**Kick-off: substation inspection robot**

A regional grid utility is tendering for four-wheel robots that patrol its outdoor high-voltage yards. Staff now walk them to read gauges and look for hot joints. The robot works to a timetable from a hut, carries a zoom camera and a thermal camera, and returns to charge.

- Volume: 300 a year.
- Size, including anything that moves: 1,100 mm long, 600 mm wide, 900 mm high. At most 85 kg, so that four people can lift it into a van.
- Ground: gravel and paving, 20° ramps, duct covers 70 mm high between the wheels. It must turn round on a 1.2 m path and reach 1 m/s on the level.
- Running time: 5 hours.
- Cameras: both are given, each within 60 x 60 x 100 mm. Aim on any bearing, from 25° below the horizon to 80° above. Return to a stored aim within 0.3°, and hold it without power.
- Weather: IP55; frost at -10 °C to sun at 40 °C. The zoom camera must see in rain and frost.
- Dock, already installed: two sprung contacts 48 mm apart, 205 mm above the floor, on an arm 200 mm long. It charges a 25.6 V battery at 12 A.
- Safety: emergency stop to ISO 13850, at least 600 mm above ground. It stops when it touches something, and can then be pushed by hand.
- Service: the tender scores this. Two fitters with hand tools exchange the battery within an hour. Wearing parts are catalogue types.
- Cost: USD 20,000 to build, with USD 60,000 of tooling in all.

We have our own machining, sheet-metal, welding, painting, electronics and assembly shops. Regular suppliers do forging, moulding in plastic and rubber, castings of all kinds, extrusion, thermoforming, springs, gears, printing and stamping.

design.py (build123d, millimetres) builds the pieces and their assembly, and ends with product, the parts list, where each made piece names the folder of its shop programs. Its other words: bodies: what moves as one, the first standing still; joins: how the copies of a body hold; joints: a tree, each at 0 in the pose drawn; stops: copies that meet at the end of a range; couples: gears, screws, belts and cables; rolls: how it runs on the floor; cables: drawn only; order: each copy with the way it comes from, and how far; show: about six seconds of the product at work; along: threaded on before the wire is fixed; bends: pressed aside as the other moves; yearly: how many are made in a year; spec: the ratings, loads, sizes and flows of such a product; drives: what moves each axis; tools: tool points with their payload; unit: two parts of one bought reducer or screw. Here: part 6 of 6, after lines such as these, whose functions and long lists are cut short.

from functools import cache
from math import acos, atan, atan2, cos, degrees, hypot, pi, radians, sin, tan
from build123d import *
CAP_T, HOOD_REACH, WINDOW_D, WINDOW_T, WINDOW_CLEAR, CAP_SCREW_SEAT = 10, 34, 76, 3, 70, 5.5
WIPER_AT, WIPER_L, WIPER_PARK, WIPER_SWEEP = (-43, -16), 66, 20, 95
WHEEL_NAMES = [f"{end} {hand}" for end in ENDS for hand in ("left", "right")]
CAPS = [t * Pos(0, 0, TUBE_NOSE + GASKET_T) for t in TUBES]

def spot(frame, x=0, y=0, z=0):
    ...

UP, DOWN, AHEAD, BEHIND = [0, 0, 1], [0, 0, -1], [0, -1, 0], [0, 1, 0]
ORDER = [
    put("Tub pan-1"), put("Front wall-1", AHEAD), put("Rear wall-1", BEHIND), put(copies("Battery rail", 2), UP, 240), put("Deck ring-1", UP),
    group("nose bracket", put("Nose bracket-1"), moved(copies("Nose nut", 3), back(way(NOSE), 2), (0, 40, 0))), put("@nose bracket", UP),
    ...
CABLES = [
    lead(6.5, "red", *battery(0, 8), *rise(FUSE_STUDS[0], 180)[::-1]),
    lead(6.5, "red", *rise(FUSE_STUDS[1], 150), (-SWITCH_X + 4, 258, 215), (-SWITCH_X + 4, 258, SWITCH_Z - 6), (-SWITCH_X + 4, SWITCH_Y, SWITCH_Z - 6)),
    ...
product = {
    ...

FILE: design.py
    # Wheels: 0.63 N m x 40 x 0.9, the peak held to 40 by the driver; the brakes give 26. The slope, from map and inertial unit, sets the drivers' speed limit and stopping ramp:
    #   to 10 degrees 1.18 m/s and 3 m/s2 (downhill the rear wheels lift at 4), to 18 degrees 0.5 m/s and 1.3 m/s2 (2.5), to 25 degrees 0.2 m/s and 0.5 m/s2 (1.1).
    #   The last pair also holds while the slope is unknown. From 0.2 m/s even a dead stop by the brakes has 0.7 J, and tipping on 25 degrees takes 1.1.
    #   0.3 m/s within a metre of what scanner or sonars see; for the last 0.2 m and into the dock 0.1 m/s (0.05 over 18 degrees), which stops within the edge's give.
    # Head: 0.14 N m at 1200 rpm and 0.2 at 600, x 120 x 0.36, with the worms packed in polyglycol worm gear grease (friction 0.08 at most).
    "drives": [
        *[{"joint": f"{name} wheel", "by": [f"Servo motor-{k + 1}", f"Servo rotor-{k + 1}"], "rated": 22, "peak": 40, "speed": 450, "brake": True} for k, name in enumerate(WHEEL_NAMES)],
        {"joint": "pan", "by": ["Stepper-1", "Stepper shaft-1"], "rated": 6, "peak": 12, "speed": 60},
        {"joint": "tilt", "by": ["Stepper-2", "Stepper shaft-2"], "rated": 8, "peak": 12, "speed": 30},
        {"joint": "wiper", "by": ["Wiper motor-1", "Wiper shaft-1"], "rated": 0.15, "peak": 0.3, "speed": 120},
    ],
    "tools": [{"on": tube, "at": spot(cap, 0, 0, CAP_T), "payload_kg": 0.5} for tube, cap in zip(("Left tube-1", "Right tube-1"), CAPS)],
    "bends": [["Wiper blade-1", "Glass window-1"], ["Wiper blade-1", "Zoom cap-1"]],
    "rolls": {"along": AHEAD, "wheels": [[f"{name} wheel", f"Tyre-{k + 1}"] for k, name in enumerate(WHEEL_NAMES)]},
    "cables": CABLES,
    "order": ORDER,
    "show": [
        {"move": {"roll": 600}, "seconds": 1.5}, {"move": {"pan": 70, "tilt": 40}, "seconds": 1.5}, {"move": {"wiper": WIPER_SWEEP}, "seconds": 0.8},
        {"move": {"pan": -50, "tilt": 75, "wiper": 0}, "seconds": 2}, {"move": {"roll": 0, "pan": 0, "tilt": 0}, "seconds": 2.5},
    ],
    "spec": {
        "grams": 70000,
        "volts": 25.6, "ip": 55, "run_hours": 5, "hot": {"Window heater-1": 30},
        "loads": [{"joint": "front left wheel", "newton_metres": 40}, {"joint": "pan", "newton_metres": 12}, {"joint": "tilt", "newton_metres": 12}, {"on": "Handle-1", "newtons": 190, "way": UP}],
    },
}
